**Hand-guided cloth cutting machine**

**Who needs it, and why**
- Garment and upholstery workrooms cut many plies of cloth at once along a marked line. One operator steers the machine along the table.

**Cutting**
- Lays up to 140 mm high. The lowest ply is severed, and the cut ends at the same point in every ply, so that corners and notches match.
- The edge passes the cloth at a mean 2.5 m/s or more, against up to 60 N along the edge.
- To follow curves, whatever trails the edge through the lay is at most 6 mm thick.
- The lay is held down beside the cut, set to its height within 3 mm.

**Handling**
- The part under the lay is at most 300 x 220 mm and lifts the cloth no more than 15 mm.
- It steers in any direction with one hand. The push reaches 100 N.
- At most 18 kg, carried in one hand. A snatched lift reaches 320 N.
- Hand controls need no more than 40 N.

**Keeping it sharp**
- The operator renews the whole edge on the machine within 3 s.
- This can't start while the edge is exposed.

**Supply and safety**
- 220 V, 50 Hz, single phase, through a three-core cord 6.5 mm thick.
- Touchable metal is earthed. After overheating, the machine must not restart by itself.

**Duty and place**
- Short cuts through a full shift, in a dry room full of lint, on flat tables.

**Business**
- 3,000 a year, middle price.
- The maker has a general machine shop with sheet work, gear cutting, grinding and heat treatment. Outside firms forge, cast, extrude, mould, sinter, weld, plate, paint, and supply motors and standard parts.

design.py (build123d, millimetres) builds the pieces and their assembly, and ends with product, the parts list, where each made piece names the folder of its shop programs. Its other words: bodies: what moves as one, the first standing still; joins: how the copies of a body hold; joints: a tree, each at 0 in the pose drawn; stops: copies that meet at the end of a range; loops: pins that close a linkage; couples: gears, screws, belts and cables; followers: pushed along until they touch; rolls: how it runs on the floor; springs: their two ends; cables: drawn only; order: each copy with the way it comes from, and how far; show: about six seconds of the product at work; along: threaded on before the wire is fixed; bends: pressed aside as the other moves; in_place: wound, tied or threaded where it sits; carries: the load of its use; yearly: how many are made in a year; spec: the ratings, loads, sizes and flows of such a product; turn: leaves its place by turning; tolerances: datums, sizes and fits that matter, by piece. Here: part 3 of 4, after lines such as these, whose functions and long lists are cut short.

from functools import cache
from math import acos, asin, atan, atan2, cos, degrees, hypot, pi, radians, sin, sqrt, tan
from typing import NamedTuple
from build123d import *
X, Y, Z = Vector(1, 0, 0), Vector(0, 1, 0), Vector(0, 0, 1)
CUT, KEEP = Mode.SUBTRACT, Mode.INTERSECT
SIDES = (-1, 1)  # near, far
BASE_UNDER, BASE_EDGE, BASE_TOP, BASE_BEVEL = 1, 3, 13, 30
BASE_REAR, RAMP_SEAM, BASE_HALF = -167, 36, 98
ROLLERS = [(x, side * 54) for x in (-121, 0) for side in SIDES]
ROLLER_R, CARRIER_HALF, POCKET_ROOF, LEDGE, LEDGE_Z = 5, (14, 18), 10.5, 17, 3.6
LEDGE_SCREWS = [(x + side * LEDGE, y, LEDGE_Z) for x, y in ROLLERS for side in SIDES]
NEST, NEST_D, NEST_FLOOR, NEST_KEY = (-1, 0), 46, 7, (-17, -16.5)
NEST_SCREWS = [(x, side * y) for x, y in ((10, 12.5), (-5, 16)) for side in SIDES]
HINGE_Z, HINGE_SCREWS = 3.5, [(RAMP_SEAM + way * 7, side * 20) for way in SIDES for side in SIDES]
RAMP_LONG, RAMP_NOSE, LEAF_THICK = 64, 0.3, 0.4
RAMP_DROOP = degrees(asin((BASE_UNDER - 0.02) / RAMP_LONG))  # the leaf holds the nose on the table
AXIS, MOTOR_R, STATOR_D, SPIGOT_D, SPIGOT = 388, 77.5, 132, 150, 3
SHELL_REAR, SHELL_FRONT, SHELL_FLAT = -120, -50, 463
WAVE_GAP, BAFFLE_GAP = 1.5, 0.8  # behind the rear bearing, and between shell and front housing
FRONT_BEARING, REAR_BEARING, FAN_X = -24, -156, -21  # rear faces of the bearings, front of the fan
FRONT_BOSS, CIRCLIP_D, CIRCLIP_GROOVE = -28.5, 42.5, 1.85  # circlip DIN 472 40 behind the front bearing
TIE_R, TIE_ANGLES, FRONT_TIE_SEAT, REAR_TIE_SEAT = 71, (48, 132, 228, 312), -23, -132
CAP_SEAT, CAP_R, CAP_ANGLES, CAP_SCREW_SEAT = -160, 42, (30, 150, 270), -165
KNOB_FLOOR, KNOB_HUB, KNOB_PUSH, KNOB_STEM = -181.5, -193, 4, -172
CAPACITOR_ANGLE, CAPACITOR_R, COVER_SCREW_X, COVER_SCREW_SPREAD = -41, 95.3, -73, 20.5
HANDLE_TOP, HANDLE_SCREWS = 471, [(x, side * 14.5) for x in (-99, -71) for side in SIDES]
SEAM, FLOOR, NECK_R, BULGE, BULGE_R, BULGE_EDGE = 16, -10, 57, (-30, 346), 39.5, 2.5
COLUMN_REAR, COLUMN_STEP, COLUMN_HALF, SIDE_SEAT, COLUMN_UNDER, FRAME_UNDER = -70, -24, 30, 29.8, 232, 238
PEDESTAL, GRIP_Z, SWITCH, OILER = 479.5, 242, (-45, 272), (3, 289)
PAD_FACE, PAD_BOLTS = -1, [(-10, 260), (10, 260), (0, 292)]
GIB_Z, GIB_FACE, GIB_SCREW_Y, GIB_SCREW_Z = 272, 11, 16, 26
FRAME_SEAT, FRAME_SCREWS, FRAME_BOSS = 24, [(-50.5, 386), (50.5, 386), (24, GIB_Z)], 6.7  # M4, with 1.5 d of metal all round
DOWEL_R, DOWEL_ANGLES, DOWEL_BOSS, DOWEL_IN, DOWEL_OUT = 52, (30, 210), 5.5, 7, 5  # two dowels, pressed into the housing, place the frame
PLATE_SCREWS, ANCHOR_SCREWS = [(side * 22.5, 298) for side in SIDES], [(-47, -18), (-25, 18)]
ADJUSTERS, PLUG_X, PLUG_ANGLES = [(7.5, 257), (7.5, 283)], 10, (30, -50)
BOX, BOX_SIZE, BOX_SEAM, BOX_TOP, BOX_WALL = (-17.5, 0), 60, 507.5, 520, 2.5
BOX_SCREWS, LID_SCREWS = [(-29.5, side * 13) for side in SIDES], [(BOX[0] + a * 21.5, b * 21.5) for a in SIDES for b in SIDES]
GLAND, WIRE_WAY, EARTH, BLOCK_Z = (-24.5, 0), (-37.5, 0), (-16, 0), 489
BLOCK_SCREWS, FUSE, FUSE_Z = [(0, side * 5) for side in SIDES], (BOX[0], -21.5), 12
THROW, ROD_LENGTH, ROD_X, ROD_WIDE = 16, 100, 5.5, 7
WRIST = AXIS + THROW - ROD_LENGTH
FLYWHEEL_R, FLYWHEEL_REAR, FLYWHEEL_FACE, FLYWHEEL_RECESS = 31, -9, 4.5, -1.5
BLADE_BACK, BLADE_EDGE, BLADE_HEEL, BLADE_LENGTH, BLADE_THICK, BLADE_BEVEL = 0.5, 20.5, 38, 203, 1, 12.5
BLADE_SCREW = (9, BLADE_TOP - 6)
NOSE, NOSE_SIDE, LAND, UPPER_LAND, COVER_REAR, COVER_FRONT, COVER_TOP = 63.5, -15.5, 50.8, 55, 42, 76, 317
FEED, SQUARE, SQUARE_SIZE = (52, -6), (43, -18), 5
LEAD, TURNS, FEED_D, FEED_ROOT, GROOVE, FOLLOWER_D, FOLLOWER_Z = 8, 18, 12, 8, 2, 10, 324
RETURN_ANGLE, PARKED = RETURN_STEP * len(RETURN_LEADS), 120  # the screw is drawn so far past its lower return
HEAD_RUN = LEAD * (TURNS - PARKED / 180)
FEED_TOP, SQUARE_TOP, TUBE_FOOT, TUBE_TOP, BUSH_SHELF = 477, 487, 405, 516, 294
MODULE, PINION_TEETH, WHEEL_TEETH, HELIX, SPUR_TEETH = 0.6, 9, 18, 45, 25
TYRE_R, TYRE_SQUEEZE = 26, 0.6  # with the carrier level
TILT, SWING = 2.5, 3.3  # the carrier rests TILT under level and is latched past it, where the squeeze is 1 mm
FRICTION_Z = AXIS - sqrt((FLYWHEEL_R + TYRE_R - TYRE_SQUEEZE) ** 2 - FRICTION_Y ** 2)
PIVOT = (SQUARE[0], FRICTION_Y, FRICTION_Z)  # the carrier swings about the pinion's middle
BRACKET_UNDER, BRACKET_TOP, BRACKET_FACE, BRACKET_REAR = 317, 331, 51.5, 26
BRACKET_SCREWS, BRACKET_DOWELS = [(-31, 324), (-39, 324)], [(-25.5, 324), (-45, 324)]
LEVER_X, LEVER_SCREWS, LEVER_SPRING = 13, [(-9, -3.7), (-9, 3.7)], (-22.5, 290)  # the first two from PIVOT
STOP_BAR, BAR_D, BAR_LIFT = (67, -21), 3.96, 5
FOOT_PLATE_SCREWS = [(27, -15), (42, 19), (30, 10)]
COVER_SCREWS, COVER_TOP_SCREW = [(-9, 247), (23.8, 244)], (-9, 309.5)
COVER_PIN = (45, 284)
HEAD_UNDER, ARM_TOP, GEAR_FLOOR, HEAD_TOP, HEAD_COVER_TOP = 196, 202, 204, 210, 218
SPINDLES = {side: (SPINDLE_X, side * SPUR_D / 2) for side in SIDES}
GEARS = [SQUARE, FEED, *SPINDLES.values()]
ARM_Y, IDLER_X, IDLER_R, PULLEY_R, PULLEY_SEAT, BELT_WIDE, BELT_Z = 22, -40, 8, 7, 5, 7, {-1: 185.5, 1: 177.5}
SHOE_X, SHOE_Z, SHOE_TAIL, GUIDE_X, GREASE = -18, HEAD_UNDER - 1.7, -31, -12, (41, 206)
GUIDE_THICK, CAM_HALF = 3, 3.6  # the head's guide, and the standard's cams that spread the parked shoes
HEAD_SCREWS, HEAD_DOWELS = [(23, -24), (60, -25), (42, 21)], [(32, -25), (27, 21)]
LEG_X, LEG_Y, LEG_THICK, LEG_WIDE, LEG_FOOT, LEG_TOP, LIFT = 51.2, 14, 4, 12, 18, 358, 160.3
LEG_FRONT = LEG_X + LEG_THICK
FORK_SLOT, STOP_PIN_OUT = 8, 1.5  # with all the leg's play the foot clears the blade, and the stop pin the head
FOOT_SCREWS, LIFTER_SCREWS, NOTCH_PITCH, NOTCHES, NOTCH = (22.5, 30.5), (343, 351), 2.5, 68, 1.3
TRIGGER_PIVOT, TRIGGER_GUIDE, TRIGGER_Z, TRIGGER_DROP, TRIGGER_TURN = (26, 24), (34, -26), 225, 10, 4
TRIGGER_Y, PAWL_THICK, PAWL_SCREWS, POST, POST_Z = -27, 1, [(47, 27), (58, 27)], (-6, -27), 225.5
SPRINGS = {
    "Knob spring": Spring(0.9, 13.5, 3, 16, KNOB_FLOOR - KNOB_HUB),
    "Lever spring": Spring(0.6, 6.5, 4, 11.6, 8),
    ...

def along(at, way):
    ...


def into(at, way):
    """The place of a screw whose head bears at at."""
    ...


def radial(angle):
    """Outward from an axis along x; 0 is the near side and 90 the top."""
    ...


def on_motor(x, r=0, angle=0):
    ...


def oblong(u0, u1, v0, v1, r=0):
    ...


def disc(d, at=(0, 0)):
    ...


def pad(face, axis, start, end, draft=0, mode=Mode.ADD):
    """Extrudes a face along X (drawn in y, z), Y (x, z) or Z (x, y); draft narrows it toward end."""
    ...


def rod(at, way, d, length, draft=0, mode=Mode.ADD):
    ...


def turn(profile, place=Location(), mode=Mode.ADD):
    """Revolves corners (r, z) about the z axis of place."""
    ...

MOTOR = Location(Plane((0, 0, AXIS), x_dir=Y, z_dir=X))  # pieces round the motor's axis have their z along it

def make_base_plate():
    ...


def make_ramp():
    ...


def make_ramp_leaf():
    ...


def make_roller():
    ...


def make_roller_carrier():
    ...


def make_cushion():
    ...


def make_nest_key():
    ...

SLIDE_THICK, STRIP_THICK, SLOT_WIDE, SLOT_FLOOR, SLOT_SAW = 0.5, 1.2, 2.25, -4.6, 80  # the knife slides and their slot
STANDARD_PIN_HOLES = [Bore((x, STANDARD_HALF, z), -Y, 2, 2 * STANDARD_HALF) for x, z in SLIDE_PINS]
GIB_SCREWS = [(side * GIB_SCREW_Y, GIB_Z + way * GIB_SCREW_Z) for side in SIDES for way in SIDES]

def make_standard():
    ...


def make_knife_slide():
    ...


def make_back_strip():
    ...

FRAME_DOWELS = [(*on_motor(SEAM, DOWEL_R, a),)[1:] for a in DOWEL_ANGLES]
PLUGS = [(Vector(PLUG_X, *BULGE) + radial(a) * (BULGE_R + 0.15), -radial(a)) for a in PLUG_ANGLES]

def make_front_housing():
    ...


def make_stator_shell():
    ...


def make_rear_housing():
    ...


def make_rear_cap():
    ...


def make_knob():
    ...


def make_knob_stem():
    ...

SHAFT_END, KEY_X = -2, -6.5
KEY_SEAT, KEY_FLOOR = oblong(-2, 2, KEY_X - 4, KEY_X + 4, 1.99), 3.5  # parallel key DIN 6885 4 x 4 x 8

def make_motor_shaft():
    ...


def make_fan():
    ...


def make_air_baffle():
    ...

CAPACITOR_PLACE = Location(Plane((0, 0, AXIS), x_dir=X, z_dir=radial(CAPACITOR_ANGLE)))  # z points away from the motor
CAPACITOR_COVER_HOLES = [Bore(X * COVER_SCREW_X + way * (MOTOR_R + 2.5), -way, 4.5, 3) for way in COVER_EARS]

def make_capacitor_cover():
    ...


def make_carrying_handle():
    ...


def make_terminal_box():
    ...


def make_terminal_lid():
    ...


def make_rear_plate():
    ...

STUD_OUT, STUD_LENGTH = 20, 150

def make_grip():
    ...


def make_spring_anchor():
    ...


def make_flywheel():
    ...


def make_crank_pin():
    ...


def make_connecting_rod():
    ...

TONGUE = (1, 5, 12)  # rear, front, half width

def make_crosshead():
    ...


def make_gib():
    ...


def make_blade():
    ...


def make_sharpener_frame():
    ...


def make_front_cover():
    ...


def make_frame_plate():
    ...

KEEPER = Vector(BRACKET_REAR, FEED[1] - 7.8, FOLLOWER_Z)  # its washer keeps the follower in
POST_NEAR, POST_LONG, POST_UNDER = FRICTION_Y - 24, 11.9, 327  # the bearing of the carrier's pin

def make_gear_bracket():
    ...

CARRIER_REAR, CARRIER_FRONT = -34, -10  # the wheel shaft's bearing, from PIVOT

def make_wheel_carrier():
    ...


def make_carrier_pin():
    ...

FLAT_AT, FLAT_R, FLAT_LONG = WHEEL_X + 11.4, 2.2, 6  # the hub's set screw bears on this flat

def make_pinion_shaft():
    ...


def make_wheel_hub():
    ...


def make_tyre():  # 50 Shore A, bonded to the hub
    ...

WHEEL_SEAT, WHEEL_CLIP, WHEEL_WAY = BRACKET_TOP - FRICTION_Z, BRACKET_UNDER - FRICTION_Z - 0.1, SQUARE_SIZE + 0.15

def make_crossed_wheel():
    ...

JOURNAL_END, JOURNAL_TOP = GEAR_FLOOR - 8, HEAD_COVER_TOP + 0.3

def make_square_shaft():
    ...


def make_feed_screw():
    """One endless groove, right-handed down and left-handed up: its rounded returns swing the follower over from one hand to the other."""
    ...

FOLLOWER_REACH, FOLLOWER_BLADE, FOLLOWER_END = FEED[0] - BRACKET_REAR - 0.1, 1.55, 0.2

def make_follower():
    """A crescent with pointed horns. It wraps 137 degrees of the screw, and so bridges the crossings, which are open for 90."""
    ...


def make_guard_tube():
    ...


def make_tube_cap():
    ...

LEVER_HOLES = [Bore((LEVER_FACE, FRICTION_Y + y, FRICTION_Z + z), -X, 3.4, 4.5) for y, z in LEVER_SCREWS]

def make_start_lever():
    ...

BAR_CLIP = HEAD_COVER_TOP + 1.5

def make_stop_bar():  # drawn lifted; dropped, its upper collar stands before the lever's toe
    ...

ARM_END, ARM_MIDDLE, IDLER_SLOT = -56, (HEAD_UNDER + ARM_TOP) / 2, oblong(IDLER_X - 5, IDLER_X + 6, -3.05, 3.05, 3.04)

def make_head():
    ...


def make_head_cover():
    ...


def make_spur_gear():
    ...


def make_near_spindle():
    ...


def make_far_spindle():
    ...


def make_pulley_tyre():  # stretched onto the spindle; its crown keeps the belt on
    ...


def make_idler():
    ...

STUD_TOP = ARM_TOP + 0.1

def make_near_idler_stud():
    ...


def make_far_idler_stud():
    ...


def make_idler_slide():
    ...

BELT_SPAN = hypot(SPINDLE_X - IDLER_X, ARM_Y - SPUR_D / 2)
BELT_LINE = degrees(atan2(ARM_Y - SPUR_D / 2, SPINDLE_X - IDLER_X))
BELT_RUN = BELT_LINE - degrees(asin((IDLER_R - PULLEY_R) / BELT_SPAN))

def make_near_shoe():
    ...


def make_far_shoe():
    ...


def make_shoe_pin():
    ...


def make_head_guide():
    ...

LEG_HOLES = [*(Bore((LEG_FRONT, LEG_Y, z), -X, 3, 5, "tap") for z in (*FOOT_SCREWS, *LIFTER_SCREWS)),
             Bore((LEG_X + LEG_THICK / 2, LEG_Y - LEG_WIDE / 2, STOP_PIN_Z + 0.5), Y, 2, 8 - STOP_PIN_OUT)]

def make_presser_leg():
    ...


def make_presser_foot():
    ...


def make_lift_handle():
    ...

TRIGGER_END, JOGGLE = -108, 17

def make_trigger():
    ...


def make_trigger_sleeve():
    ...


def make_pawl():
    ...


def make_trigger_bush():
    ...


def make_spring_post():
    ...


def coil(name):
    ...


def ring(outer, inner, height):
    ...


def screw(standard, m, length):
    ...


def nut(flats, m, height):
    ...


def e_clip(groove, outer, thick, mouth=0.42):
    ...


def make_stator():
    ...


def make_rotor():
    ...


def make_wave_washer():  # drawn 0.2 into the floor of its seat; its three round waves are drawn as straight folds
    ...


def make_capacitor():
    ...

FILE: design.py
def make_gland():
    turns, pitch = 8, 6.3
    with BuildPart() as p:
        rod((0, 0, 0), -Z, 16, 9)
        pad(nut(20, 8, 1).faces().sort_by(Axis.Z)[0], Z, 0, 5)
        rod((0, 0, 0), Z, 16, 8)
        pad(nut(22, 8, 1).faces().sort_by(Axis.Z)[0], Z, 7, 23)
        with Locations((0, 0, 15)), PolarLocations(11, 6, 30), GridLocations(1, 1.4, 1, 7):  # the nut's ribs
            Box(0.6, 0.6, 16, mode=CUT)
        rod((0, 0, 73), Z, 15, 10)
        path = Edge.make_helix(pitch, turns * pitch + 3, 8.6, (0, 0, 21.5), angle=-3)
        add(Solid.sweep(Plane(path @ 0, z_dir=path % 0) * disc(3.8), path, is_frenet=True))
        rod((0, 0, -9), Z, 6.6, 100, mode=CUT)
    return p.part

def make_terminal_block():
    with BuildPart() as p:
        pad(oblong(-8, 8, -14, 14, 1), Z, 0, 13)
        for x, y in BLOCK_SCREWS:
            rod((x, y, 0), Z, 3.2, 6, mode=CUT)
            rod((x, y, 6), Z, 6, 7, mode=CUT)
    return p.part


def make_fuse_holder():
    with BuildPart() as p:
        pad(oblong(-12, 12, -4.5, 4.5, 1), Z, 0, 6)
        for side in SIDES:
            pad(oblong(side * 5, side * 10, -1, 1), Z, 6, FUSE_Z)
            rod((side * 5, 0, FUSE_Z), X * side, 6, 5)
        rod((-12, 0, FUSE_Z), X, 5.2, 24, mode=CUT)
        pad(oblong(-12, 12, -2.2, 2.2), Z, FUSE_Z, FUSE_Z + 4, mode=CUT)  # the clips' mouths
        rod((0, 0, 0), Z, 3.2, 6, mode=CUT)
    return p.part


def make_earth_lug():
    with BuildPart() as p:
        add(ring(8, 4.3, 0.8))
        pad(oblong(-5.5, -3, -1.5, 1.5), Z, 0, 0.8)
        pad(oblong(-5.5, -4.5, -1.5, 1.5), Z, 0, 8)
    return p.part


def bush(hole, bore, length):  # its snap barbs are left off
    with BuildPart() as p:
        turn([(bore / 2, -1), (hole / 2 + 0.5, -1), (hole / 2 + 0.5, 0), (hole / 2 + 0.02, 0), (hole / 2 + 0.02, length), (bore / 2, length)])
    return p.part


def make_switch():  # bush M12 x 0.75
    with BuildPart() as p:
        pad(oblong(-9, 9, -15, 15, 1), Z, -18, 0)
        rod((0, 0, 0), Z, 12, 11)
        rod((0, 0, 5), Z, 8, 6, mode=CUT)
        with Locations(*((a * 4.5, b * 10, -20) for a in SIDES for b in SIDES)):
            Box(5, 0.8, 4)
    return p.part


def make_toggle():
    with BuildPart() as p:
        Sphere(3.9)
        turn([(0, 0), (1.5, 0), (2.4, 14, 2), (0, 14)])
    return p.part


OILER_EYE = 21


def make_oiler():  # its banjo eye is held by a hollow screw, so the cup need not turn
    with BuildPart() as p:
        rod((0, 0, 0), Y, 11, OILER_EYE)
        turn([(0, -42), (8, -42, 2), (8, 10, 2), (0, 10)], Pos(0, 12))
        rod((0, 0, 0), Y, 5.1, OILER_EYE, mode=CUT)
    return p.part


def make_oiler_screw():
    with BuildPart() as p:
        pad(nut(8, 5, 1).faces().sort_by(Axis.Z)[0], Z, 0, 3.5)
        rod((0, 0, 3.5), -Z, 5, 30.5)
        rod((0, 0, 0), -Z, 2.5, OILER_EYE + SIDE_SEAT - TONGUE[2] - 0.1)  # the wick
    return p.part


def make_belt():
    with BuildPart() as p:
        for grow, mode in ((0.5, Mode.ADD), (0, CUT)):
            lean = Vector(0, 1).rotate(Axis.Z, BELT_RUN - BELT_LINE)
            spot = lambda x, r, side: Vector(x + lean.X * (r + grow), side * lean.Y * (r + grow))
            with BuildSketch():
                with BuildLine():
                    ThreePointArc(spot(0, IDLER_R, 1), (-IDLER_R - grow, 0), spot(0, IDLER_R, -1))
                    ThreePointArc(spot(BELT_SPAN, PULLEY_R, 1), (BELT_SPAN + PULLEY_R + grow, 0), spot(BELT_SPAN, PULLEY_R, -1))
                    for side in SIDES:
                        Line(spot(0, IDLER_R, side), spot(BELT_SPAN, PULLEY_R, side))
                make_face()
            extrude(amount=BELT_WIDE, mode=mode)
    return p.part


def foil(rear, front, start, end, r=MOTOR_R, thick=0.2):
    """A label or tape on a round face, between two angles."""
    with BuildPart() as p:
        add(Rot(0, 0, 180 - end) * Solid.revolve(Plane.XZ * oblong(r, r + thick, rear, front), end - start, Axis.Z))
    return p.part


if __name__ == "__main__":
    roller, carrier, pillow, gib, spur, idler, slide, belt = (make_roller(), make_roller_carrier(), make_cushion(), make_gib(), make_spur_gear(), make_idler(),
                                                                make_idler_slide(), make_belt())
    pulley_tyre, shoe_pin, trigger_bush, idler_spring = make_pulley_tyre(), make_shoe_pin(), make_trigger_bush(), coil("Idler spring")
    screw, ring, nut, e_clip = cache(screw), cache(ring), cache(nut), cache(e_clip)
    swung = Pos(PIVOT) * Rot(0, -TILT, 0)  # the carrier, lifted off the flywheel
    wheel, lever = swung * Location(Plane.YZ), swung * Pos(-Vector(PIVOT))
    crank = Pos(0, 0, THROW) * MOTOR

    rod_place = Pos(ROD_X, 0, THROW) * MOTOR
    swivel = degrees(atan(LEAD / pi / (FEED_D - GROOVE)))
    droop = Pos(RAMP_SEAM, 0, HINGE_Z - LEAF_THICK / 2) * Rot(0, RAMP_DROOP, 0) * Pos(-RAMP_SEAM, 0, LEAF_THICK / 2 - HINGE_Z)
    plate_seats = [Vector(COLUMN_REAR - 2, *p) for p in PLATE_SCREWS]
    liner = make_knife_slide()
    trigger_low = TRIGGER_Z - TRIGGER_DROP
    switch_wall = COLUMN_HALF - 2.97

    def meshing(driver, driven, phase):
        """The turn that sets a spur gear into its driver's teeth."""
        line = degrees(atan2(driven[1] - driver[1], driven[0] - driver[0]))
        return 2 * line + 180 - phase + 180 / SPUR_TEETH

    near_phase = meshing(SQUARE, SPINDLES[-1], 0)
    phases = [0, meshing(SQUARE, FEED, 0), near_phase, meshing(SPINDLES[-1], SPINDLES[1], near_phase)]
    idlers = [(IDLER_X, side * ARM_Y) for side in SIDES]

    assembly = Compound(children=[
        Pos() * make_base_plate(),  # Base plate-1
        droop * make_ramp(),  # Ramp-1
        Pos(RAMP_SEAM, 0, HINGE_Z - LEAF_THICK) * make_ramp_leaf(),  # Ramp leaf-1
        *[(droop if p[0] > RAMP_SEAM else Pos()) * into((*p, HINGE_Z - LEAF_THICK), Z) * screw("ISO7380", 3, 6) for p in HINGE_SCREWS],  # Ramp screw
        *[Pos(*p, 8) * pillow for p in ROLLERS],  # Cushion
        *[Pos(*p, 2) * carrier for p in ROLLERS],  # Roller carrier
        *[Pos(*p, ROLLER_R) * Rot(90, 0, 0) * roller for p in ROLLERS],  # Roller
        *[along((x, y - 17.5, ROLLER_R), Y) * ring(4, 0, 35) for x, y in ROLLERS],  # Roller axle
        *[along(p, -Z) * ring(9, 3.2, 0.8) for p in LEDGE_SCREWS],  # Carrier washer
        *[into(Vector(p) - Z * 0.8, Z) * screw("ISO7380", 3, 6) for p in LEDGE_SCREWS],  # Carrier screw
        Pos() * make_standard(),  # Standard-1
        *[Pos(0, y, 0) * Rot(90, 0, 0) * liner for y in (-STRIP_THICK / 2, STRIP_THICK / 2 + SLIDE_THICK)],  # Knife slide
        Pos(0, STRIP_THICK / 2, 0) * Rot(90, 0, 0) * make_back_strip(),  # Back strip-1
        *[along(h.at, h.way) * ring(2.08, 1.2, h.depth) for h in STANDARD_PIN_HOLES],  # Slide pin
        Pos(*NEST_KEY, NEST_FLOOR) * make_nest_key(),  # Nest key-1
        *[into((*p, BASE_UNDER), Z) * screw("ISO10642", 4, 10) for p in NEST_SCREWS],  # Nest screw
        Pos() * make_front_housing(),  # Front housing-1

        *[into((PAD_FACE - 0.1, *p), -X) * screw("ISO10642", 6, 20) for p in PAD_BOLTS],  # Standard bolt
        MOTOR * make_stator_shell(),  # Stator shell-1
        MOTOR * make_stator(),  # Stator-1
        MOTOR * foil(-114, -60, 26, 56),  # Warning label-1
        MOTOR * foil(-118, -53, -11, 21),  # Rating plate-1
        *[into(on_motor(FRONT_TIE_SEAT, TIE_R, a), -X) * screw("ISO4762", 5, 35) for a in TIE_ANGLES],  # Front housing screw
        Pos(SHELL_FRONT + SPIGOT - 0.1, 0, 0) * MOTOR * make_air_baffle(),  # Air baffle-1
        Pos(REAR_BEARING - WAVE_GAP, 0, 0) * MOTOR * make_wave_washer(),  # Wave washer-1
        MOTOR * make_rear_housing(),  # Rear housing-1
        *[into(on_motor(REAR_TIE_SEAT, TIE_R, a), X) * screw("ISO4762", 5, 20) for a in TIE_ANGLES],  # Rear housing screw
        MOTOR * make_motor_shaft(),  # Motor shaft-1
        MOTOR * make_rotor(),  # Rotor-1
        Pos(FAN_X, 0, 0) * MOTOR * make_fan(),  # Fan-1
        Pos(FRONT_BEARING, 0, 0) * MOTOR * ring(24.4, 17, 12),  # Front bearing inner-1
        Pos(FRONT_BEARING, 0, 0) * MOTOR * ring(40, 24.8, 12),  # Front bearing outer-1
        Pos(FRONT_BEARING - 1.78, 0, 0) * MOTOR * e_clip(35, CIRCLIP_D, 1.75, 0.1),  # Bearing circlip-1
        Pos(REAR_BEARING, 0, 0) * MOTOR * ring(21.4, 15, 11),  # Rear bearing inner-1
        Pos(REAR_BEARING, 0, 0) * MOTOR * ring(35, 21.8, 11),  # Rear bearing outer-1
        MOTOR * make_rear_cap(),  # Rear cap-1
        *[into(on_motor(CAP_SCREW_SEAT, CAP_R, a), X) * screw("ISO4762", 4, 12) for a in CAP_ANGLES],  # Cap screw
        MOTOR * make_knob(),  # Knob-1
        MOTOR * make_knob_stem(),  # Knob stem-1
        Pos(KNOB_HUB, 0, 0) * MOTOR * coil("Knob spring"),  # Knob spring-1
        MOTOR * make_flywheel(),  # Flywheel-1
        Pos(KEY_X, 0, AXIS - KEY_FLOOR - 2) * extrude(oblong(-4, 4, -2, 2, 1.99), 2, both=True),  # Flywheel key-1
        Pos(FLYWHEEL_RECESS, 0, 0) * MOTOR * ring(15, 5.3, 1.2),  # Flywheel washer-1
        into(on_motor(FLYWHEEL_RECESS + 1.2), -X) * screw("ISO7380", 5, 12),  # Flywheel screw-1
        crank * make_crank_pin(),  # Crank pin-1
        rod_place * ring(12.5, 8, ROD_WIDE),  # Rod bearing inner-1
        rod_place * ring(22, 12.9, ROD_WIDE),  # Rod bearing outer-1
        Pos(ROD_WIDE + 0.05, 0, 0) * rod_place * e_clip(6, 12, 0.7),  # Crank clip-1
        rod_place * make_connecting_rod(),  # Connecting rod-1
        along((ROD_X, 0, WRIST), X) * ring(10, 6.04, ROD_WIDE),  # Rod bush-1
        along((TONGUE[0], 0, WRIST), X) * ring(6, 0, 16),  # Wrist pin-1
        Pos() * make_crosshead(),  # Crosshead-1
        *[Pos(0, 0, GIB_Z) * Rot(a, 0, 0) * gib for a in (180, 0)],  # Gib
        *[into((GIB_FACE, *p), -X) * screw("ISO4762", 4, 20) for p in GIB_SCREWS],  # Gib screw
        *[into((x, -36, z), Y) * screw("ISO4026", 5, 16) for x, z in ADJUSTERS],  # Gib adjuster
        *[along((x, -SIDE_SEAT, z), -Y) * ring(10, 5.3, 1) for x, z in ADJUSTERS],  # Adjuster washer
        *[along((x, -SIDE_SEAT - 1, z), -Y) * nut(8, 5, 4.7) for x, z in ADJUSTERS],  # Adjuster nut
        Rot(90, 0, 0) * make_blade(),  # Blade-1
        along((BLADE_SCREW[0], -BLADE_THICK / 2, BLADE_SCREW[1]), -Y) * ring(11, 5.3, 1.2),  # Blade washer-1
        into((BLADE_SCREW[0], -BLADE_THICK / 2 - 1.2, BLADE_SCREW[1]), Y) * screw("ISO4762", 5, 8),  # Blade screw-1
        *[into(*p) * screw("ISO7380", 3, 4) for p in PLUGS],  # Oil plug
        Pos(OILER[0], SIDE_SEAT, OILER[1]) * make_oiler(),  # Oiler-1
        into((OILER[0], SIDE_SEAT + OILER_EYE, OILER[1]), -Y) * make_oiler_screw(),  # Oiler screw-1
        *[along((SEAM - DOWEL_IN, *p), X) * ring(3, 0, DOWEL_IN + DOWEL_OUT) for p in FRAME_DOWELS],  # Frame dowel
        Pos() * make_sharpener_frame(),  # Sharpener frame-1
        *[into((FRAME_SEAT, *p), -X) * screw("ISO4762", 4, 16) for p in FRAME_SCREWS],  # Frame screw
        *[Pos(*FEED, z) * ring(14.04, FEED_D, 6) for z in (FRAME_UNDER, BUSH_SHELF)],  # Feed bush
        Pos(*FEED, TUBE_FOOT) * make_guard_tube(),  # Guard tube-1
        Pos(*FEED, TUBE_TOP) * make_tube_cap(),  # Tube cap-1
        Pos(0, 0, COLUMN_UNDER) * make_frame_plate(),  # Frame plate-1
        *[into((*p, COLUMN_UNDER), Z) * screw("ISO10642", 4, 12) for p in FOOT_PLATE_SCREWS],  # Plate screw
        Pos() * make_front_cover(),  # Front cover-1
        *[into((COVER_FRONT - 0.05, *p), -X) * screw("ISO10642", 3, 8) for p in COVER_SCREWS],  # Cover screw
        into((NOSE + 4.5, *COVER_TOP_SCREW), -X) * screw("ISO7380", 3, 8),  # Cover top screw-1
        along((COVER_PIN[0], -22.5, COVER_PIN[1]), -Y) * ring(4, 0, 14),  # Cover pin-1
        Pos() * make_gear_bracket(),  # Gear bracket-1
        *[into((UPPER_LAND, *p), -X) * screw("ISO7380", 4, 10) for p in BRACKET_SCREWS],  # Bracket screw
        *[along((UPPER_LAND, *p), -X) * ring(3, 0, 8) for p in BRACKET_DOWELS],  # Bracket dowel
        swung * make_wheel_carrier(),  # Wheel carrier-1
        along((PIVOT[0], POST_NEAR - 1.55, FRICTION_Z), Y) * make_carrier_pin(),  # Carrier pin-1
        wheel * make_pinion_shaft(),  # Pinion shaft-1
        wheel * Pos(0, 0, CARRIER_FRONT + 0.15) * e_clip(4, 9, 0.7),  # Pinion clip-1
        wheel * make_wheel_hub(),  # Wheel hub-1
        wheel * into((-FLAT_R - 5, 0, FLAT_AT), X) * screw("ISO4026", 4, 5),  # Hub screw-1
        wheel * make_tyre(),  # Tyre-1
        lever * make_start_lever(),  # Start lever-1
        *[lever * into(h.at, h.way) * screw("ISO7380", 3, 10) for h in LEVER_HOLES],  # Lever screw
        along((LAND, *LEVER_SPRING), X) * coil("Lever spring"),  # Lever spring-1
        Pos(*STOP_BAR) * make_stop_bar(),  # Stop bar-1
        Pos(*STOP_BAR, BAR_CLIP) * e_clip(3.2, 7, 0.6),  # Bar clip-1
        Pos(*STOP_BAR, BAR_CLIP + 0.6) * coil("Bar spring"),  # Bar spring-1
        Pos(*SQUARE, FRICTION_Z) * make_crossed_wheel(),  # Crossed wheel-1
        Pos(*SQUARE, FRICTION_Z + WHEEL_CLIP - 1.1) * e_clip(10.4, 14, 1, 0.2),  # Wheel circlip-1
        Pos(*SQUARE) * make_square_shaft(),  # Square shaft-1
        Pos(*FEED) * Rot(0, 0, 180 - PARKED) * make_feed_screw(),  # Feed screw-1
        Pos(FEED[0] - FOLLOWER_REACH, FEED[1], FOLLOWER_Z) * Location(Plane.YZ) * Rot(0, 0, -swivel) * make_follower(),  # Follower-1
        along(KEEPER, -X) * ring(9, 3.2, 0.8),  # Keeper washer-1
        into(KEEPER - X * 0.8, X) * screw("ISO7380", 3, 6),  # Keeper screw-1
        Pos() * make_head(),  # Head-1
        Pos(0, 0, HEAD_TOP) * make_head_cover(),  # Head cover-1
        *[Pos(*p, z) * ring(8.03, 5, 8) for z in (JOURNAL_END, HEAD_TOP) for p in GEARS],  # Head bush
        *[Pos(*p, HEAD_TOP - 10) * ring(3, 0, 16) for p in HEAD_DOWELS],  # Head dowel
        *[into((*p, HEAD_COVER_TOP), -Z) * screw("ISO10642", 4, 16) for p in HEAD_SCREWS],  # Head screw
        along((GREASE[0], -30, GREASE[1]), -Y) * ring(7, 3.2, 0.5),  # Grease washer-1
        into((GREASE[0], -30.5, GREASE[1]), Y) * screw("ISO7380", 3, 4),  # Grease plug-1
        *[Pos(*p, GEAR_FLOOR + 0.2) * Rot(0, 0, a) * spur for p, a in zip(GEARS, phases)],  # Spur gear
        Pos(*SPINDLES[-1]) * make_near_spindle(),  # Near spindle-1
        Pos(*SPINDLES[1]) * make_far_spindle(),  # Far spindle-1
        *[Pos(*SPINDLES[side], BELT_Z[side] + BELT_WIDE / 2) * pulley_tyre for side in SIDES],  # Pulley tyre
        Pos(*idlers[0]) * make_near_idler_stud(),  # Near idler stud-1
        Pos(*idlers[1]) * make_far_idler_stud(),  # Far idler stud-1
        *[Pos(*p, BELT_Z[side]) * idler for p, side in zip(idlers, SIDES)],  # Idler
        *[Pos(*p, BELT_Z[side] - 1.85) * e_clip(4, 9, 0.7) for p, side in zip(idlers, SIDES)],  # Idler clip
        *[Pos(*p, STUD_TOP) * slide for p in idlers],  # Idler slide
        *[into((*p, STUD_TOP + 1), -Z) * screw("ISO7380", 3, 6) for p in idlers],  # Slide screw
        *[along((ARM_END + 6, y, ARM_MIDDLE), -X) * idler_spring for x, y in idlers],  # Idler spring
        *[Pos(*p, BELT_Z[side]) * Rot(0, 0, -side * BELT_LINE) * belt for p, side in zip(idlers, SIDES)],  # Belt
        Pos(SHOE_X, -ARM_Y, SHOE_Z) * make_near_shoe(),  # Near shoe-1
        Pos(SHOE_X, ARM_Y, SHOE_Z) * make_far_shoe(),  # Far shoe-1
        *[Pos(SHOE_X, side * ARM_Y) * shoe_pin for side in SIDES],  # Shoe pin
        along((SHOE_TAIL, -9, SHOE_Z + 0.75), Y) * coil("Shoe spring"),  # Shoe spring-1
        Pos(0, 0, ARM_TOP) * make_head_guide(),  # Head guide-1
        *[into((GUIDE_X, side * ARM_Y, ARM_TOP + GUIDE_THICK), -Z) * screw("ISO7380", 3, 8) for side in SIDES],  # Guide screw
        Pos() * make_presser_leg(),  # Presser leg-1
        along(Vector(LEG_HOLES[-1].at) - Y * STOP_PIN_OUT, Y) * ring(2.08, 1.2, 8),  # Leg pin-1
        Pos() * make_presser_foot(),  # Presser foot-1
        *[into((LEG_FRONT + 2, LEG_Y, z), -X) * screw("ISO7380", 3, 6) for z in FOOT_SCREWS],  # Foot screw
        Pos(LEG_FRONT, LEG_Y) * make_lift_handle(),  # Lift handle-1
        *[into((LEG_FRONT + 2, LEG_Y, z), -X) * screw("ISO7380", 3, 6) for z in LIFTER_SCREWS],  # Lift screw
        Pos(0, 0, TRIGGER_Z) * make_trigger(),  # Trigger-1
        Location(Plane((TRIGGER_END + 64, TRIGGER_Y, trigger_low + 1.5), x_dir=Y, z_dir=-X)) * make_trigger_sleeve(),  # Trigger sleeve-1
        *[Pos(*p, TRIGGER_Z) * trigger_bush for p in (TRIGGER_PIVOT, TRIGGER_GUIDE)],  # Trigger bush
        *[along((*p, TRIGGER_Z - 0.1), -Z) * ring(9, 4.3, 0.8) for p in (TRIGGER_PIVOT, TRIGGER_GUIDE)],  # Trigger washer
        *[into((*p, TRIGGER_Z - 0.9), Z) * screw("ISO7380", 4, 12) for p in (TRIGGER_PIVOT, TRIGGER_GUIDE)],  # Trigger screw
        Pos(0, 0, TRIGGER_Z - PAWL_THICK) * make_pawl(),  # Pawl-1
        *[into((*p, TRIGGER_Z - PAWL_THICK), Z) * screw("ISO7380", 3, 4) for p in PAWL_SCREWS],  # Pawl screw
        Pos(*POST, trigger_low) * make_spring_post(),  # Spring post-1
        along((POST[0] - 1.5, POST[1], POST_Z), -X) * coil("Trigger spring"),  # Trigger spring-1

        Pos() * make_spring_anchor(),  # Spring anchor-1
        *[into((*p, COLUMN_UNDER - 2), Z) * screw("ISO7380", 4, 6) for p in ANCHOR_SCREWS],  # Anchor screw
        Pos() * make_rear_plate(),  # Rear plate-1
        *[along(p, -X) * ring(8, 4.3, 0.5) for p in plate_seats],  # Rear plate washer
        *[into(p - X * 0.5, X) * screw("ISO7380", 4, 10) for p in plate_seats],  # Rear plate screw
        along((COLUMN_REAR - 2, 0, GRIP_Z), -X) * make_grip(),  # Grip-1
        into((COLUMN_REAR - 2 + STUD_OUT, 0, GRIP_Z), -X) * screw("ISO4026", 10, STUD_LENGTH),  # Grip stud-1
        Pos() * make_carrying_handle(),  # Carrying handle-1
        *[into((*p, HANDLE_TOP), -Z) * screw("ISO10642", 4, 16) for p in HANDLE_SCREWS],  # Handle screw
        CAPACITOR_PLACE * make_capacitor_cover(),  # Capacitor cover-1
        CAPACITOR_PLACE * Pos(-83, 0, CAPACITOR_R) * Location(Plane.YZ) * make_capacitor(),  # Capacitor-1
        CAPACITOR_PLACE * Pos(0, 0, CAPACITOR_R) * Location(Plane.YZ) * foil(-75, -35, 50, 130, 17.5, 1),  # Capacitor tape-1
        *[CAPACITOR_PLACE * into(h.at, h.way) * ring(8, 4.3, 0.5) for h in CAPACITOR_COVER_HOLES],  # Capacitor washer
        *[CAPACITOR_PLACE * into(h.at - h.way * 0.5, h.way) * screw("ISO7380", 4, 10) for h in CAPACITOR_COVER_HOLES],  # Capacitor screw
        Location(Plane((SWITCH[0], switch_wall, SWITCH[1]), X, Y)) * make_switch(),  # Switch-1
        Pos(SWITCH[0], switch_wall + 9, SWITCH[1]) * Rot(-105, 0, 0) * make_toggle(),  # Toggle-1
        along((SWITCH[0], SIDE_SEAT, SWITCH[1]), Y) * nut(15, 12, 2.5),  # Switch nut-1
        Pos() * make_terminal_box(),  # Terminal box-1
        *[into((*p, PEDESTAL + BOX_WALL), -Z) * screw("ISO7380", 4, 10) for p in BOX_SCREWS],  # Box screw
        Pos(0, 0, BLOCK_Z) * make_terminal_block(),  # Terminal block-1
        Pos(*FUSE, BLOCK_Z) * make_fuse_holder(),  # Fuse holder-1
        along((FUSE[0] - 10, FUSE[1], BLOCK_Z + FUSE_Z), X) * ring(5.2, 0, 20),  # Fuse-1

        *[into((*p, BLOCK_Z + 6), -Z) * screw("TAPPING", 2.9, 13) for p in [*BLOCK_SCREWS, FUSE]],  # Block screw
        Pos(*EARTH, PEDESTAL) * make_earth_lug(),  # Earth lug-1
        Pos(*EARTH, PEDESTAL + 0.8) * ring(8, 4.3, 0.5),  # Earth washer-1
        into((*EARTH, PEDESTAL + 1.3), -Z) * screw("ISO4762", 4, 8),  # Earth screw-1
        along((*WIRE_WAY, PEDESTAL - 13), -Z) * bush(12, 9, 5),  # Lead bush-1
        along(on_motor(-113.5, MOTOR_R, CAPACITOR_ANGLE + 4), -radial(CAPACITOR_ANGLE + 4)) * bush(8, 6, 10),  # Capacitor bush-1
        Pos() * make_terminal_lid(),  # Terminal lid-1
        *[into((*p, BOX_SEAM + 3), -Z) * screw("TAPPING", 2.9, 13) for p in LID_SCREWS],  # Lid screw
        Pos(*GLAND, BOX_TOP) * make_gland(),  # Cable gland-1
        along((*GLAND, BOX_TOP - BOX_WALL), -Z) * nut(22, 16, 5),  # Gland nut-1
    ])

GREY, BLACK, DARK, STEEL, BRIGHT = "#8f9297 paint", "black plastic", "blackened steel", "steel", "chrome"
A380, ALLOY, FREE, C45, BRONZE = "aluminium A380", "aluminium 6061-T6", "free-cutting steel 11SMnPb30", "steel C45", "phosphor bronze"
MADE = {
    "Base plate": (C45, BRIGHT), "Ramp": ("cast steel", BRIGHT), "Ramp leaf": ("spring steel", DARK), "Cushion": ("foam", "black rubber"),
    "Roller carrier": ("mild steel S235", DARK), "Roller": (C45, STEEL), "Standard": ("alloy steel 42CrMo4", STEEL), "Nest key": (FREE, BRIGHT),
    "Front housing": (A380, GREY), "Stator shell": (ALLOY, "#24405f paint"), "Rear housing": (A380, GREY), "Rear cap": (A380, GREY), "Motor shaft": (C45, STEEL),
    "Fan": (A380, "aluminium"), "Knob": ("PA6-GF30", BLACK), "Knob stem": (FREE, DARK), "Flywheel": (C45, STEEL), "Crank pin": ("alloy steel 42CrMo4", STEEL),
    "Connecting rod": ("aluminium 7075-T6", "aluminium"), "Crosshead": ("aluminium 7075-T6", "dark grey aluminium"), "Gib": (BRONZE, "bronze"), "Blade": ("tool steel O1", STEEL),
    "Sharpener frame": (A380, GREY), "Guard tube": ("stainless steel 304", "stainless steel"), "Tube cap": ("TPE", BLACK), "Frame plate": ("mild steel S235", GREY),
    "Front cover": (A380, GREY), "Gear bracket": (ALLOY, "aluminium"), "Wheel carrier": (BRONZE, "bronze"), "Carrier pin": (FREE, STEEL), "Pinion shaft": ("alloy steel 42CrMo4", STEEL),
    "Wheel hub": (ALLOY, "aluminium"), "Tyre": ("rubber NBR", "black rubber"), "Start lever": ("alloy steel 42CrMo4", BRIGHT), "Stop bar": (C45, DARK), "Crossed wheel": (BRONZE, "bronze"),
    "Square shaft": (C45, STEEL), "Feed screw": ("alloy steel 42CrMo4", STEEL), "Follower": ("tool steel O1", STEEL), "Head": (ALLOY, "#8a8c8e anodised aluminium"), "Head cover": (ALLOY, "#35363a anodised aluminium"),
    "Spur gear": (C45, STEEL), "Near spindle": (C45, DARK), "Far spindle": (C45, DARK), "Near idler stud": (C45, DARK), "Far idler stud": (C45, DARK), "Idler": ("acetal (POM)", BLACK),
    "Idler slide": ("steel DC01", BRIGHT), "Near shoe": ("steel DC01", DARK), "Far shoe": ("steel DC01", DARK), "Shoe pin": (FREE, DARK),
    "Head guide": ("acetal (POM)", BLACK), "Presser leg": ("wear steel 450 HB", BRIGHT), "Presser foot": (C45, BRIGHT), "Lift handle": (C45, "black paint"),
    "Trigger": (C45, BRIGHT), "Trigger sleeve": ("rubber NBR", "black rubber"), "Trigger bush": (FREE, "zinc steel"), "Pawl": ("spring steel", DARK),
    "Spring post": (FREE, DARK), "Spring anchor": ("steel DC01", "zinc steel"), "Rear plate": ("steel DC01", "black paint"), "Grip": ("bakelite", BLACK),
    "Carrying handle": ("aluminium A356", GREY), "Capacitor cover": (A380, GREY), "Terminal box": ("ABS V0", "#b5b2a6 plastic"), "Terminal lid": ("ABS V0", "#b5b2a6 plastic"),
    "Air baffle": ("silicone", "black rubber"), "Pulley tyre": ("rubber NBR", "black rubber"),
    **{name: ("spring steel", DARK) for name in SPRINGS},
    "Knife slide": ("spring steel", STEEL), "Back strip": ("tool steel O1", STEEL),
}
LOCKED = {  # the machine shakes, so these come with thread lock
    "ISO7380 M3x4": ["Oil plug", "Pawl screw"], "ISO7380 M3x6": ["Ramp screw", "Carrier screw", "Slide screw", "Foot screw", "Lift screw", "Keeper screw"],
    "ISO7380 M3x8": ["Cover top screw", "Guide screw"], "ISO7380 M3x10": ["Lever screw"], "ISO7380 M4x6": ["Anchor screw"],
    "ISO7380 M4x10": ["Bracket screw"], "ISO7380 M4x12": ["Trigger screw"], "ISO7380 M5x12": ["Flywheel screw"],
    "ISO4762 M4x12": ["Cap screw"], "ISO4762 M4x16": ["Frame screw"], "ISO4762 M5x20": ["Rear housing screw"],
    "ISO4762 M5x35": ["Front housing screw"], "ISO10642 M3x8": ["Cover screw"], "ISO10642 M4x10": ["Nest screw"], "ISO10642 M4x12": ["Plate screw"],
    "ISO10642 M4x16": ["Head screw", "Handle screw"], "ISO10642 M6x20": ["Standard bolt"], "ISO4026 M4x5": ["Hub screw"], "ROD M10x150": ["Grip stud"],
}
CATALOGUE = {
    **{f"{size} with thread lock": names for size, names in LOCKED.items()},
    "ISO7380 M3x4 with nylon locking patch": ["Grease plug"], "ISO7380 M4x10 with nylon locking patch": ["Box screw"], "ISO4762 M4x8": ["Earth screw"], "ISO4762 M5x8": ["Blade screw"],
    "ISO4762 M4x20 with nylon locking patch": ["Gib screw"], "ISO7380 M4x10": ["Capacitor screw", "Rear plate screw"], "ISO2338 3x8": ["Bracket dowel"],
    "TAPPING 2.9x13": ["Block screw", "Lid screw"], "ISO7089 M3": ["Grease washer"], "ISO7089 M4": ["Trigger washer"], "ISO2338 3x16": ["Head dowel"],
    "ISO2338 3x12": ["Frame dowel"], "ISO2338 4x35": ["Roller axle"], "ISO2338 4x14": ["Cover pin"], "DIN6799 3.2": ["Bar clip"], "DIN6799 4": ["Pinion clip", "Idler clip"], "DIN6799 6": ["Crank clip"],
}


def unit(name, material, finish, grams=None, **more):
    return {"bought": name, "material": material, "finish": finish, **({"grams": grams} if grams else {}), **more}


def thread(male, d, pitch, start, end):
    return [{"male": male, "d": d, "pitch": pitch, "from": start, "to": end}]


TOGGLE = "toggle switch, two-pole, 250 V 10 A"
BOUGHT = {
    "Gib adjuster": {"bought": "ISO4026 M5x16", "finish": DARK},
    "Adjuster washer": {"bought": "ISO7089 M5", "finish": DARK},
    "Adjuster nut": {"bought": "ISO4032 M5", "finish": DARK},
    "Wave washer": unit("wave washer 34 x 28 x 0.4 for bearing 6202, 3 high when free", "spring steel", DARK, flexible=True),
    **{f"{name} bearing {race}": unit(f"sealed ball bearing {size}-2RS C3", "bearing steel 100Cr6", STEEL)
       for name, size in (("Front", 6203), ("Rear", 6202), ("Rod", 608)) for race in ("inner", "outer")},
    "Wrist pin": unit("hardened dowel pin ISO 8734 6 x 16", "bearing steel 100Cr6", STEEL),
    "Leg pin": unit("coiled spring pin ISO 8750 2 x 8", "spring steel", DARK),
    "Slide pin": unit("coiled spring pin ISO 8750 2 x 5", "spring steel", STEEL),
    "Bearing circlip": unit("circlip DIN 472 40 x 1.75", "spring steel", DARK, flexible=True),
    "Blade washer": unit("conical spring lock washer DIN 6796 M5", "spring steel", DARK),
    "Fuse holder": unit("open fuse holder 5 x 20 with two spring clips, 250 V 10 A", "PA6", BLACK, 3),  # its clips are tinned bronze
    "Fuse": unit("cartridge fuse 5 x 20, T 6.3 A 250 V", "ceramic", "white plastic", 1),
    "Stator": unit("wound stator 132 x 58 of a capacitor motor, 220 V 500 W 3000 rpm, with a self-holding thermal cut-out that resets only when switched off", "steel", "copper", 4300),
    "Rotor": unit("cage rotor 69 x 58", "steel", STEEL, 1550),
    "Capacitor": unit("motor run capacitor 12 uF 450 V in an aluminium can", "aluminium", "aluminium", 70),
    "Switch": unit(TOGGLE, "bakelite", BLACK, 25, threads=thread(True, 12, 0.75, [0, 0, 0], [0, 0, 11])),
    "Toggle": unit(TOGGLE, "brass", BRIGHT, 4),
    "Switch nut": unit("panel nut M12 x 0.75", "brass", BRIGHT, threads=thread(False, 12, 0.75, [0, 0, 0], [0, 0, 2.5])),
    "Terminal block": unit("screw terminal block, three-way, 250 V 10 A", "PA6", "white plastic", 12),
    "Earth lug": unit("ring terminal M4 for the earth wire", "brass", "brass"),
    "Cable gland": unit("cable gland M16 x 1.5 with spiral bend relief and cord grip", "PA6", "#8d8e90 plastic", threads=thread(True, 16, 1.5, [0, 0, 0], [0, 0, -9])),
    "Gland nut": unit("lock nut M16 x 1.5", "PA6", "#8d8e90 plastic", threads=thread(False, 16, 1.5, [0, 0, 0], [0, 0, 5])),
    "Oiler": unit("wick-feed sight oiler with a banjo eye for M5", "PA6", "clear", 20),
    "Oiler screw": unit("banjo screw M5 x 27 with wick", "brass", "brass", threads=thread(True, 5, 0.8, [0, 0, -17], [0, 0, -27])),
    "Belt": unit("abrasive belt 7 x 195, grit 120", "fabric", "#4a2f2a paint", 1, flexible=True),
    "Warning label": unit("self-adhesive foil label 54 x 40", "PET", "white plastic"),
    "Rating plate": unit("self-adhesive aluminium label 65 x 43", "aluminium", "aluminium"),
    "Capacitor tape": unit("double-sided foam tape 25 x 1", "foam", "white plastic"),
    **{name: unit("washer ISO 7093 M3", "steel", "zinc steel") for name in ("Carrier washer", "Keeper washer")},
    # Their teeth earth the housing, and the two covers that lie over live terminals
    **{name: unit("serrated lock washer DIN 6798 M4", "spring steel", "zinc steel") for name in ("Earth washer", "Capacitor washer", "Rear plate washer")},
    "Lead bush": unit("snap bush 12 x 9 for cables", "PA6", BLACK),
    "Capacitor bush": unit("snap bush 8 x 6 for cables", "PA6", BLACK),
    "Flywheel washer": unit("washer ISO 7093 M5", "steel", "zinc steel"),
    "Flywheel key": unit("parallel key DIN 6885 4 x 4 x 8", "steel", STEEL),
    "Wheel circlip": unit("circlip DIN 471 11 x 1", "spring steel", DARK, flexible=True),
    "Rod bush": unit("sintered bronze bush 6 x 10 x 7", "bronze", "bronze"),
    "Feed bush": unit("sintered bronze bush 12 x 14 x 6", "bronze", "bronze"),
    "Head bush": unit("sintered bronze bush 5 x 8 x 8", "bronze", "bronze"),
}


def one(*names):
    return [f"{name}-1" for name in names]


def each(name, count):
    return [f"{name}-{k + 1}" for k in range(count)]


def put(copies, way, travel, **more):
    return {"put": copies, "from": way, "travel": travel, **more}


def group(name, first, steps, way, travel, **more):
    """Steps that build a group aside on its first copies, and put it in."""
    return [{"group": name, "steps": [{"put": first}, *steps]}, put([f"@{name}"], way, travel, **more)]


def hinge(name, on, at, axis, **more):
    return {"name": name, "type": "hinge", "on": on, "moves": name, "at": at, "axis": axis, **more}


def slider(name, on, at, axis, span, **more):
    return {"name": name, "type": "slide", "on": on, "moves": name, "at": at, "axis": axis, "range": span, **more}


def wire(colour, *spots):
    return {"d": 2.2, "finish": f"{colour} plastic", "through": [["frame", at, way] for at, way in spots]}


def mains_leads(side, colour, start):
    """One core: from the cord to the block; from start down the motor's wall to the switch; and on to the winding."""
    y, wall = side * 2.5, 90 - side * 90
    terminal = lambda a: (SWITCH[0] + a * 4.5, COLUMN_HALF - 25, SWITCH[1] + side * 10)
    return [wire(colour, ((GLAND[0], y, BOX_TOP - 9), -Z), ((-8, side * 10, BLOCK_Z + 9), X)),
            wire(colour, (start, -X - Y * side), ((WIRE_WAY[0], y, PEDESTAL), -Z), ((WIRE_WAY[0], y, AXIS + 72), -Z), (on_motor(-39, 63, 90 - side * 42), Y * -side - Z),
                 (on_motor(-39, 66, wall), -Z), (on_motor(-39, 62, 270 + side * 42), Y * side - Z), ((-41, y, 308), -Z), (terminal(1), Y)),
            wire(colour, (terminal(-1), -Y), ((-44, y * 2, 308), Z), (on_motor(-44, 58, 270 + side * 5), Z))]


STROKE_TURNS = 360 * HEAD_RUN / LEAD * WHEEL_TEETH / PINION_TEETH
STROKE_MOTOR = 360 * round(STROKE_TURNS / 360 * (TYRE_R - TYRE_SQUEEZE / 3) / FLYWHEEL_R)
WHEEL_AXIS = X.rotate(Axis.Y, -TILT)
SHOE_TURN = 4.6  # until the noses meet the standard, by when the blade is ground back 5 mm

product = {
    "name": "Straight-knife cloth cutter",
    "yearly": 3000,
    "pieces": {**{name: {"folder": name.lower().replace(" ", "_"), "material": material, "finish": finish} for name, (material, finish) in MADE.items()},
               **{name: {"bought": size} for size, names in CATALOGUE.items() for name in names}, **BOUGHT},
    "bodies": {
        # Within the frame the roller carriers rock on their cushions and the ramp on its leaf
        "frame": one("Base plate"),
        **{f"roller {k + 1}": [f"Roller-{k + 1}"] for k in range(4)},
        "motor": one("Motor shaft", "Rotor", "Fan", "Front bearing inner", "Rear bearing inner", "Flywheel", "Flywheel key", "Flywheel washer", "Flywheel screw", "Crank pin",
                     "Rod bearing inner", "Crank clip"),
        "rod": one("Connecting rod", "Rod bearing outer", "Rod bush"),
        "blade": one("Crosshead", "Wrist pin", "Blade", "Blade washer", "Blade screw"),
        "knob": one("Knob", "Knob stem"),
        "switch": one("Toggle"),
        "start lever": [*one("Wheel carrier", "Carrier pin", "Start lever"), *each("Lever screw", 2)],
        "friction wheel": one("Pinion shaft", "Pinion clip", "Wheel hub", "Hub screw", "Tyre"),
        "crossed wheel": one("Crossed wheel", "Wheel circlip"),
        "stop bar": one("Stop bar", "Bar clip"),
        "follower": one("Follower"),
        # Within the head each idler, with its stud and slide, gives along its arm against the spring that tightens the belt
        "head": [*one("Head", "Head cover", "Grease washer", "Grease plug", "Near idler stud", "Far idler stud", "Head guide", "Shoe spring"), *each("Head bush", 8), *each("Head screw", 3),
                 *(c for name in ("Head dowel", "Idler clip", "Idler slide", "Slide screw", "Idler spring", "Belt", "Shoe pin", "Guide screw") for c in each(name, 2))],
        "square shaft": ["Square shaft-1", "Spur gear-1"],
        "feed screw": ["Feed screw-1", "Spur gear-2"],
        "near spindle": ["Near spindle-1", "Spur gear-3", "Pulley tyre-1"],
        "far spindle": ["Far spindle-1", "Spur gear-4", "Pulley tyre-2"],
        "near idler": ["Idler-1"],
        "far idler": ["Idler-2"],
        "near shoe": one("Near shoe"),
        "far shoe": one("Far shoe"),
        "foot": [*one("Presser leg", "Leg pin", "Presser foot", "Lift handle"), *each("Foot screw", 2), *each("Lift screw", 2)],
        "trigger": [*one("Trigger", "Trigger sleeve", "Pawl", "Spring post"), *each("Pawl screw", 2)],
    },
    "joins": [
        *([f"Roller axle-{k + 1}", f"Roller carrier-{k + 1}", "press"] for k in range(4)),
        # The stator is shrunk in, and the two cable bushes snap in
        *([*one(a, b), "press"] for a, b in (
            ("Nest key", "Base plate"), ("Stator", "Stator shell"), ("Rotor", "Motor shaft"), ("Fan", "Motor shaft"), ("Front bearing inner", "Motor shaft"),
            ("Rear bearing inner", "Motor shaft"), ("Front bearing outer", "Front housing"),
            ("Knob stem", "Knob"), ("Crank pin", "Flywheel"), ("Rod bearing outer", "Connecting rod"), ("Rod bush", "Connecting rod"),
            ("Wrist pin", "Crosshead"), ("Guard tube", "Sharpener frame"), ("Tube cap", "Guard tube"), ("Cover pin", "Sharpener frame"), ("Carrier pin", "Wheel carrier"),
            ("Lead bush", "Front housing"), ("Capacitor bush", "Stator shell"),
            ("Leg pin", "Presser leg"), ("Trigger sleeve", "Trigger"), ("Spring post", "Trigger"))),
        *([c, "Sharpener frame-1", "press"] for c in [*each("Feed bush", 2), *each("Bracket dowel", 2)]),
        *([c, "Front housing-1", "press"] for c in each("Frame dowel", 2)),
        *([c, "Standard-1", "press"] for c in each("Slide pin", 2)),
        *([c, "Head-1", "press"] for c in [*each("Head bush", 4), *each("Head dowel", 2), *each("Shoe pin", 2)]),
        *([c, "Head cover-1", "press"] for c in each("Head bush", 8)[4:]),
        *([gear, shaft, "press"] for gear, shaft in zip(each("Spur gear", 4), one("Square shaft", "Feed screw", "Near spindle", "Far spindle"))),
        *([c, "Stator shell-1", "glue"] for c in one("Warning label", "Rating plate")),
        *(["Capacitor tape-1", c, "glue"] for c in one("Capacitor", "Capacitor cover")),
        [*one("Grip", "Grip stud"), "overmould"], [*one("Tyre", "Wheel hub"), "overmould"], [*one("Fuse", "Fuse holder"), "snap"],
        ["Pulley tyre-1", "Near spindle-1", "press"], ["Pulley tyre-2", "Far spindle-1", "press"],  # they are stretched on
    ],
    "joints": [
        *(hinge(f"roller {k + 1}", "frame", (*p, ROLLER_R), Y) for k, p in enumerate(ROLLERS)),
        hinge("motor", "frame", on_motor(0), X),  # wired to turn right-handed about +x, so that the belts run from the blade's back to its edge
        hinge("rod", "motor", on_motor(ROD_X, THROW, 90), X),
        slider("blade", "frame", (3, 0, WRIST), Z, [-2 * THROW, 0]),
        slider("knob", "frame", on_motor(KNOB_STEM), X, {"slide": [0, KNOB_PUSH], "turn": [0, 360]}, type="turn-slide"),
        hinge("switch", "frame", (SWITCH[0], COLUMN_HALF + 6.03, SWITCH[1]), X, range=[0, 30], holds_by=one("Switch", "Toggle")),
        hinge("start lever", "frame", PIVOT, Y, range=[0, SWING]),
        # It turns on in one sense for as long as its tyre is held to the flywheel; the range is the head's way down
        hinge("friction wheel", "start lever", PIVOT, -WHEEL_AXIS, range=[0, STROKE_TURNS], after={"start lever": SWING}),
        hinge("crossed wheel", "frame", (*SQUARE, FRICTION_Z), Z),
        slider("head", "frame", (*FEED, HEAD_TOP), Z, [-HEAD_RUN, 0]),  # and HEAD_OVER more at each end, in the returns
        hinge("follower", "frame", (BRACKET_REAR, FEED[1], FOLLOWER_Z), X, range=[-3, 32]),
        *(hinge(name, "head", (*p, GEAR_FLOOR), Z) for name, p in zip(("square shaft", "feed screw", "near spindle", "far spindle"), GEARS)),
        *(hinge(f"{name} idler", "head", (IDLER_X, side * ARM_Y, BELT_Z[side]), Z) for name, side in zip(("near", "far"), SIDES)),
        *(hinge(f"{name} shoe", "head", (SHOE_X, side * ARM_Y, SHOE_Z), Z * -side, range=[0, SHOE_TURN]) for name, side in zip(("near", "far"), SIDES)),
        slider("stop bar", "frame", (*STOP_BAR, COLUMN_UNDER), Z, [-BAR_LIFT, 0]),
        hinge("trigger", "frame", (*TRIGGER_PIVOT, TRIGGER_Z), Z, range=[0, TRIGGER_TURN]),
        slider("foot", "frame", (LEG_X + LEG_THICK / 2, LEG_Y, COLUMN_UNDER), Z, [0, LIFT], after={"trigger": TRIGGER_TURN}, holds_by=one("Pawl", "Presser leg")),
    ],
    "loops": [{"between": ["rod", "blade"], "at": (ROD_X + ROD_WIDE / 2, 0, WRIST), "axis": X}],
    "stops": [
        {"joint": "knob.slide", "at": 0, "between": one("Knob stem", "Rear cap")},
        {"joint": "knob.slide", "at": KNOB_PUSH, "between": one("Knob", "Rear cap")},
        {"joint": "start lever", "at": 0, "between": one("Tyre", "Front housing")},
        {"joint": "start lever", "at": SWING, "between": one("Tyre", "Flywheel")},  # a post of the frame limits the tyre's squeeze
        {"joint": "stop bar", "at": -BAR_LIFT, "between": one("Stop bar", "Frame plate")},
        {"joint": "trigger", "at": 0, "between": one("Pawl", "Presser leg")},
        {"joint": "trigger", "at": TRIGGER_TURN, "between": ["Trigger-1", "Trigger bush-2"]},
        {"joint": "foot", "at": 0, "between": one("Presser foot", "Base plate")},
        {"joint": "foot", "at": LIFT, "between": one("Leg pin", "Frame plate")},
    ],
    # Two clutches are not listed: the flywheel drives the friction wheel while the lever is pressed, or held by the dropped stop bar,
    # and the knob turns the motor by its dog while it is pushed in
    "couples": [
        {"follows": "crossed wheel", "drive": "friction wheel", "ratio": PINION_TEETH / WHEEL_TEETH, "between": one("Crossed wheel", "Pinion shaft")},
        {"follows": "square shaft", "drive": "crossed wheel", "ratio": 1, "between": one("Square shaft", "Crossed wheel")},
        *({"follows": a, "drive": b, "ratio": -1, "between": [f"Spur gear-{i}", f"Spur gear-{k}"]}
          for a, b, i, k in (("feed screw", "square shaft", 2, 1), ("near spindle", "square shaft", 3, 1), ("far spindle", "near spindle", 4, 3))),
        # Down by one groove and up by the other, while the screw turns on in the same sense
        {"follows": "head", "drive": "feed screw", "ratio": LEAD / 360, "between": one("Follower", "Feed screw")},
        {"follows": "near idler", "drive": "near spindle", "between": ["Idler-1", "Pulley tyre-1"], "belt": "Belt-1"},
        {"follows": "far idler", "drive": "far spindle", "between": ["Idler-2", "Pulley tyre-2"], "belt": "Belt-2"},
    ],
    "followers": [
        {"joint": "follower", "between": one("Follower", "Feed screw"), "toward": 1},  # the head's weight turns it until it lies along the groove
        {"joint": "stop bar", "between": one("Stop bar", "Head cover"), "toward": -1},
        {"joint": "near shoe", "between": one("Near shoe", "Standard", "Blade"), "toward": 1},
        {"joint": "far shoe", "between": one("Far shoe", "Standard", "Blade"), "toward": 1},
    ],
    "bends": [["Belt-1", "Near shoe-1"], ["Belt-2", "Far shoe-1"]],

    "springs": [
        {"copy": "Knob spring-1", "from": ["frame", on_motor(KNOB_FLOOR)], "to": ["knob", on_motor(KNOB_HUB)]},
        {"copy": "Lever spring-1", "from": ["frame", (LAND, *LEVER_SPRING)], "to": ["start lever", (LAND + SPRINGS["Lever spring"].fitted, *LEVER_SPRING)]},
        {"copy": "Bar spring-1", "from": ["frame", (*STOP_BAR, COLUMN_UNDER)], "to": ["stop bar", (*STOP_BAR, BAR_CLIP + 0.6)]},
        {"copy": "Shoe spring-1", "from": ["near shoe", (SHOE_TAIL, -9, SHOE_Z + 0.75)], "to": ["far shoe", (SHOE_TAIL, 9, SHOE_Z + 0.75)]},
        {"copy": "Trigger spring-1", "from": ["frame", (-28, POST[1], POST_Z)], "to": ["trigger", (POST[0] - 1.5, POST[1], POST_Z)]},
    ],
    "rolls": {"along": X, "wheels": [[f"roller {k + 1}", f"Roller-{k + 1}"] for k in range(4)]},
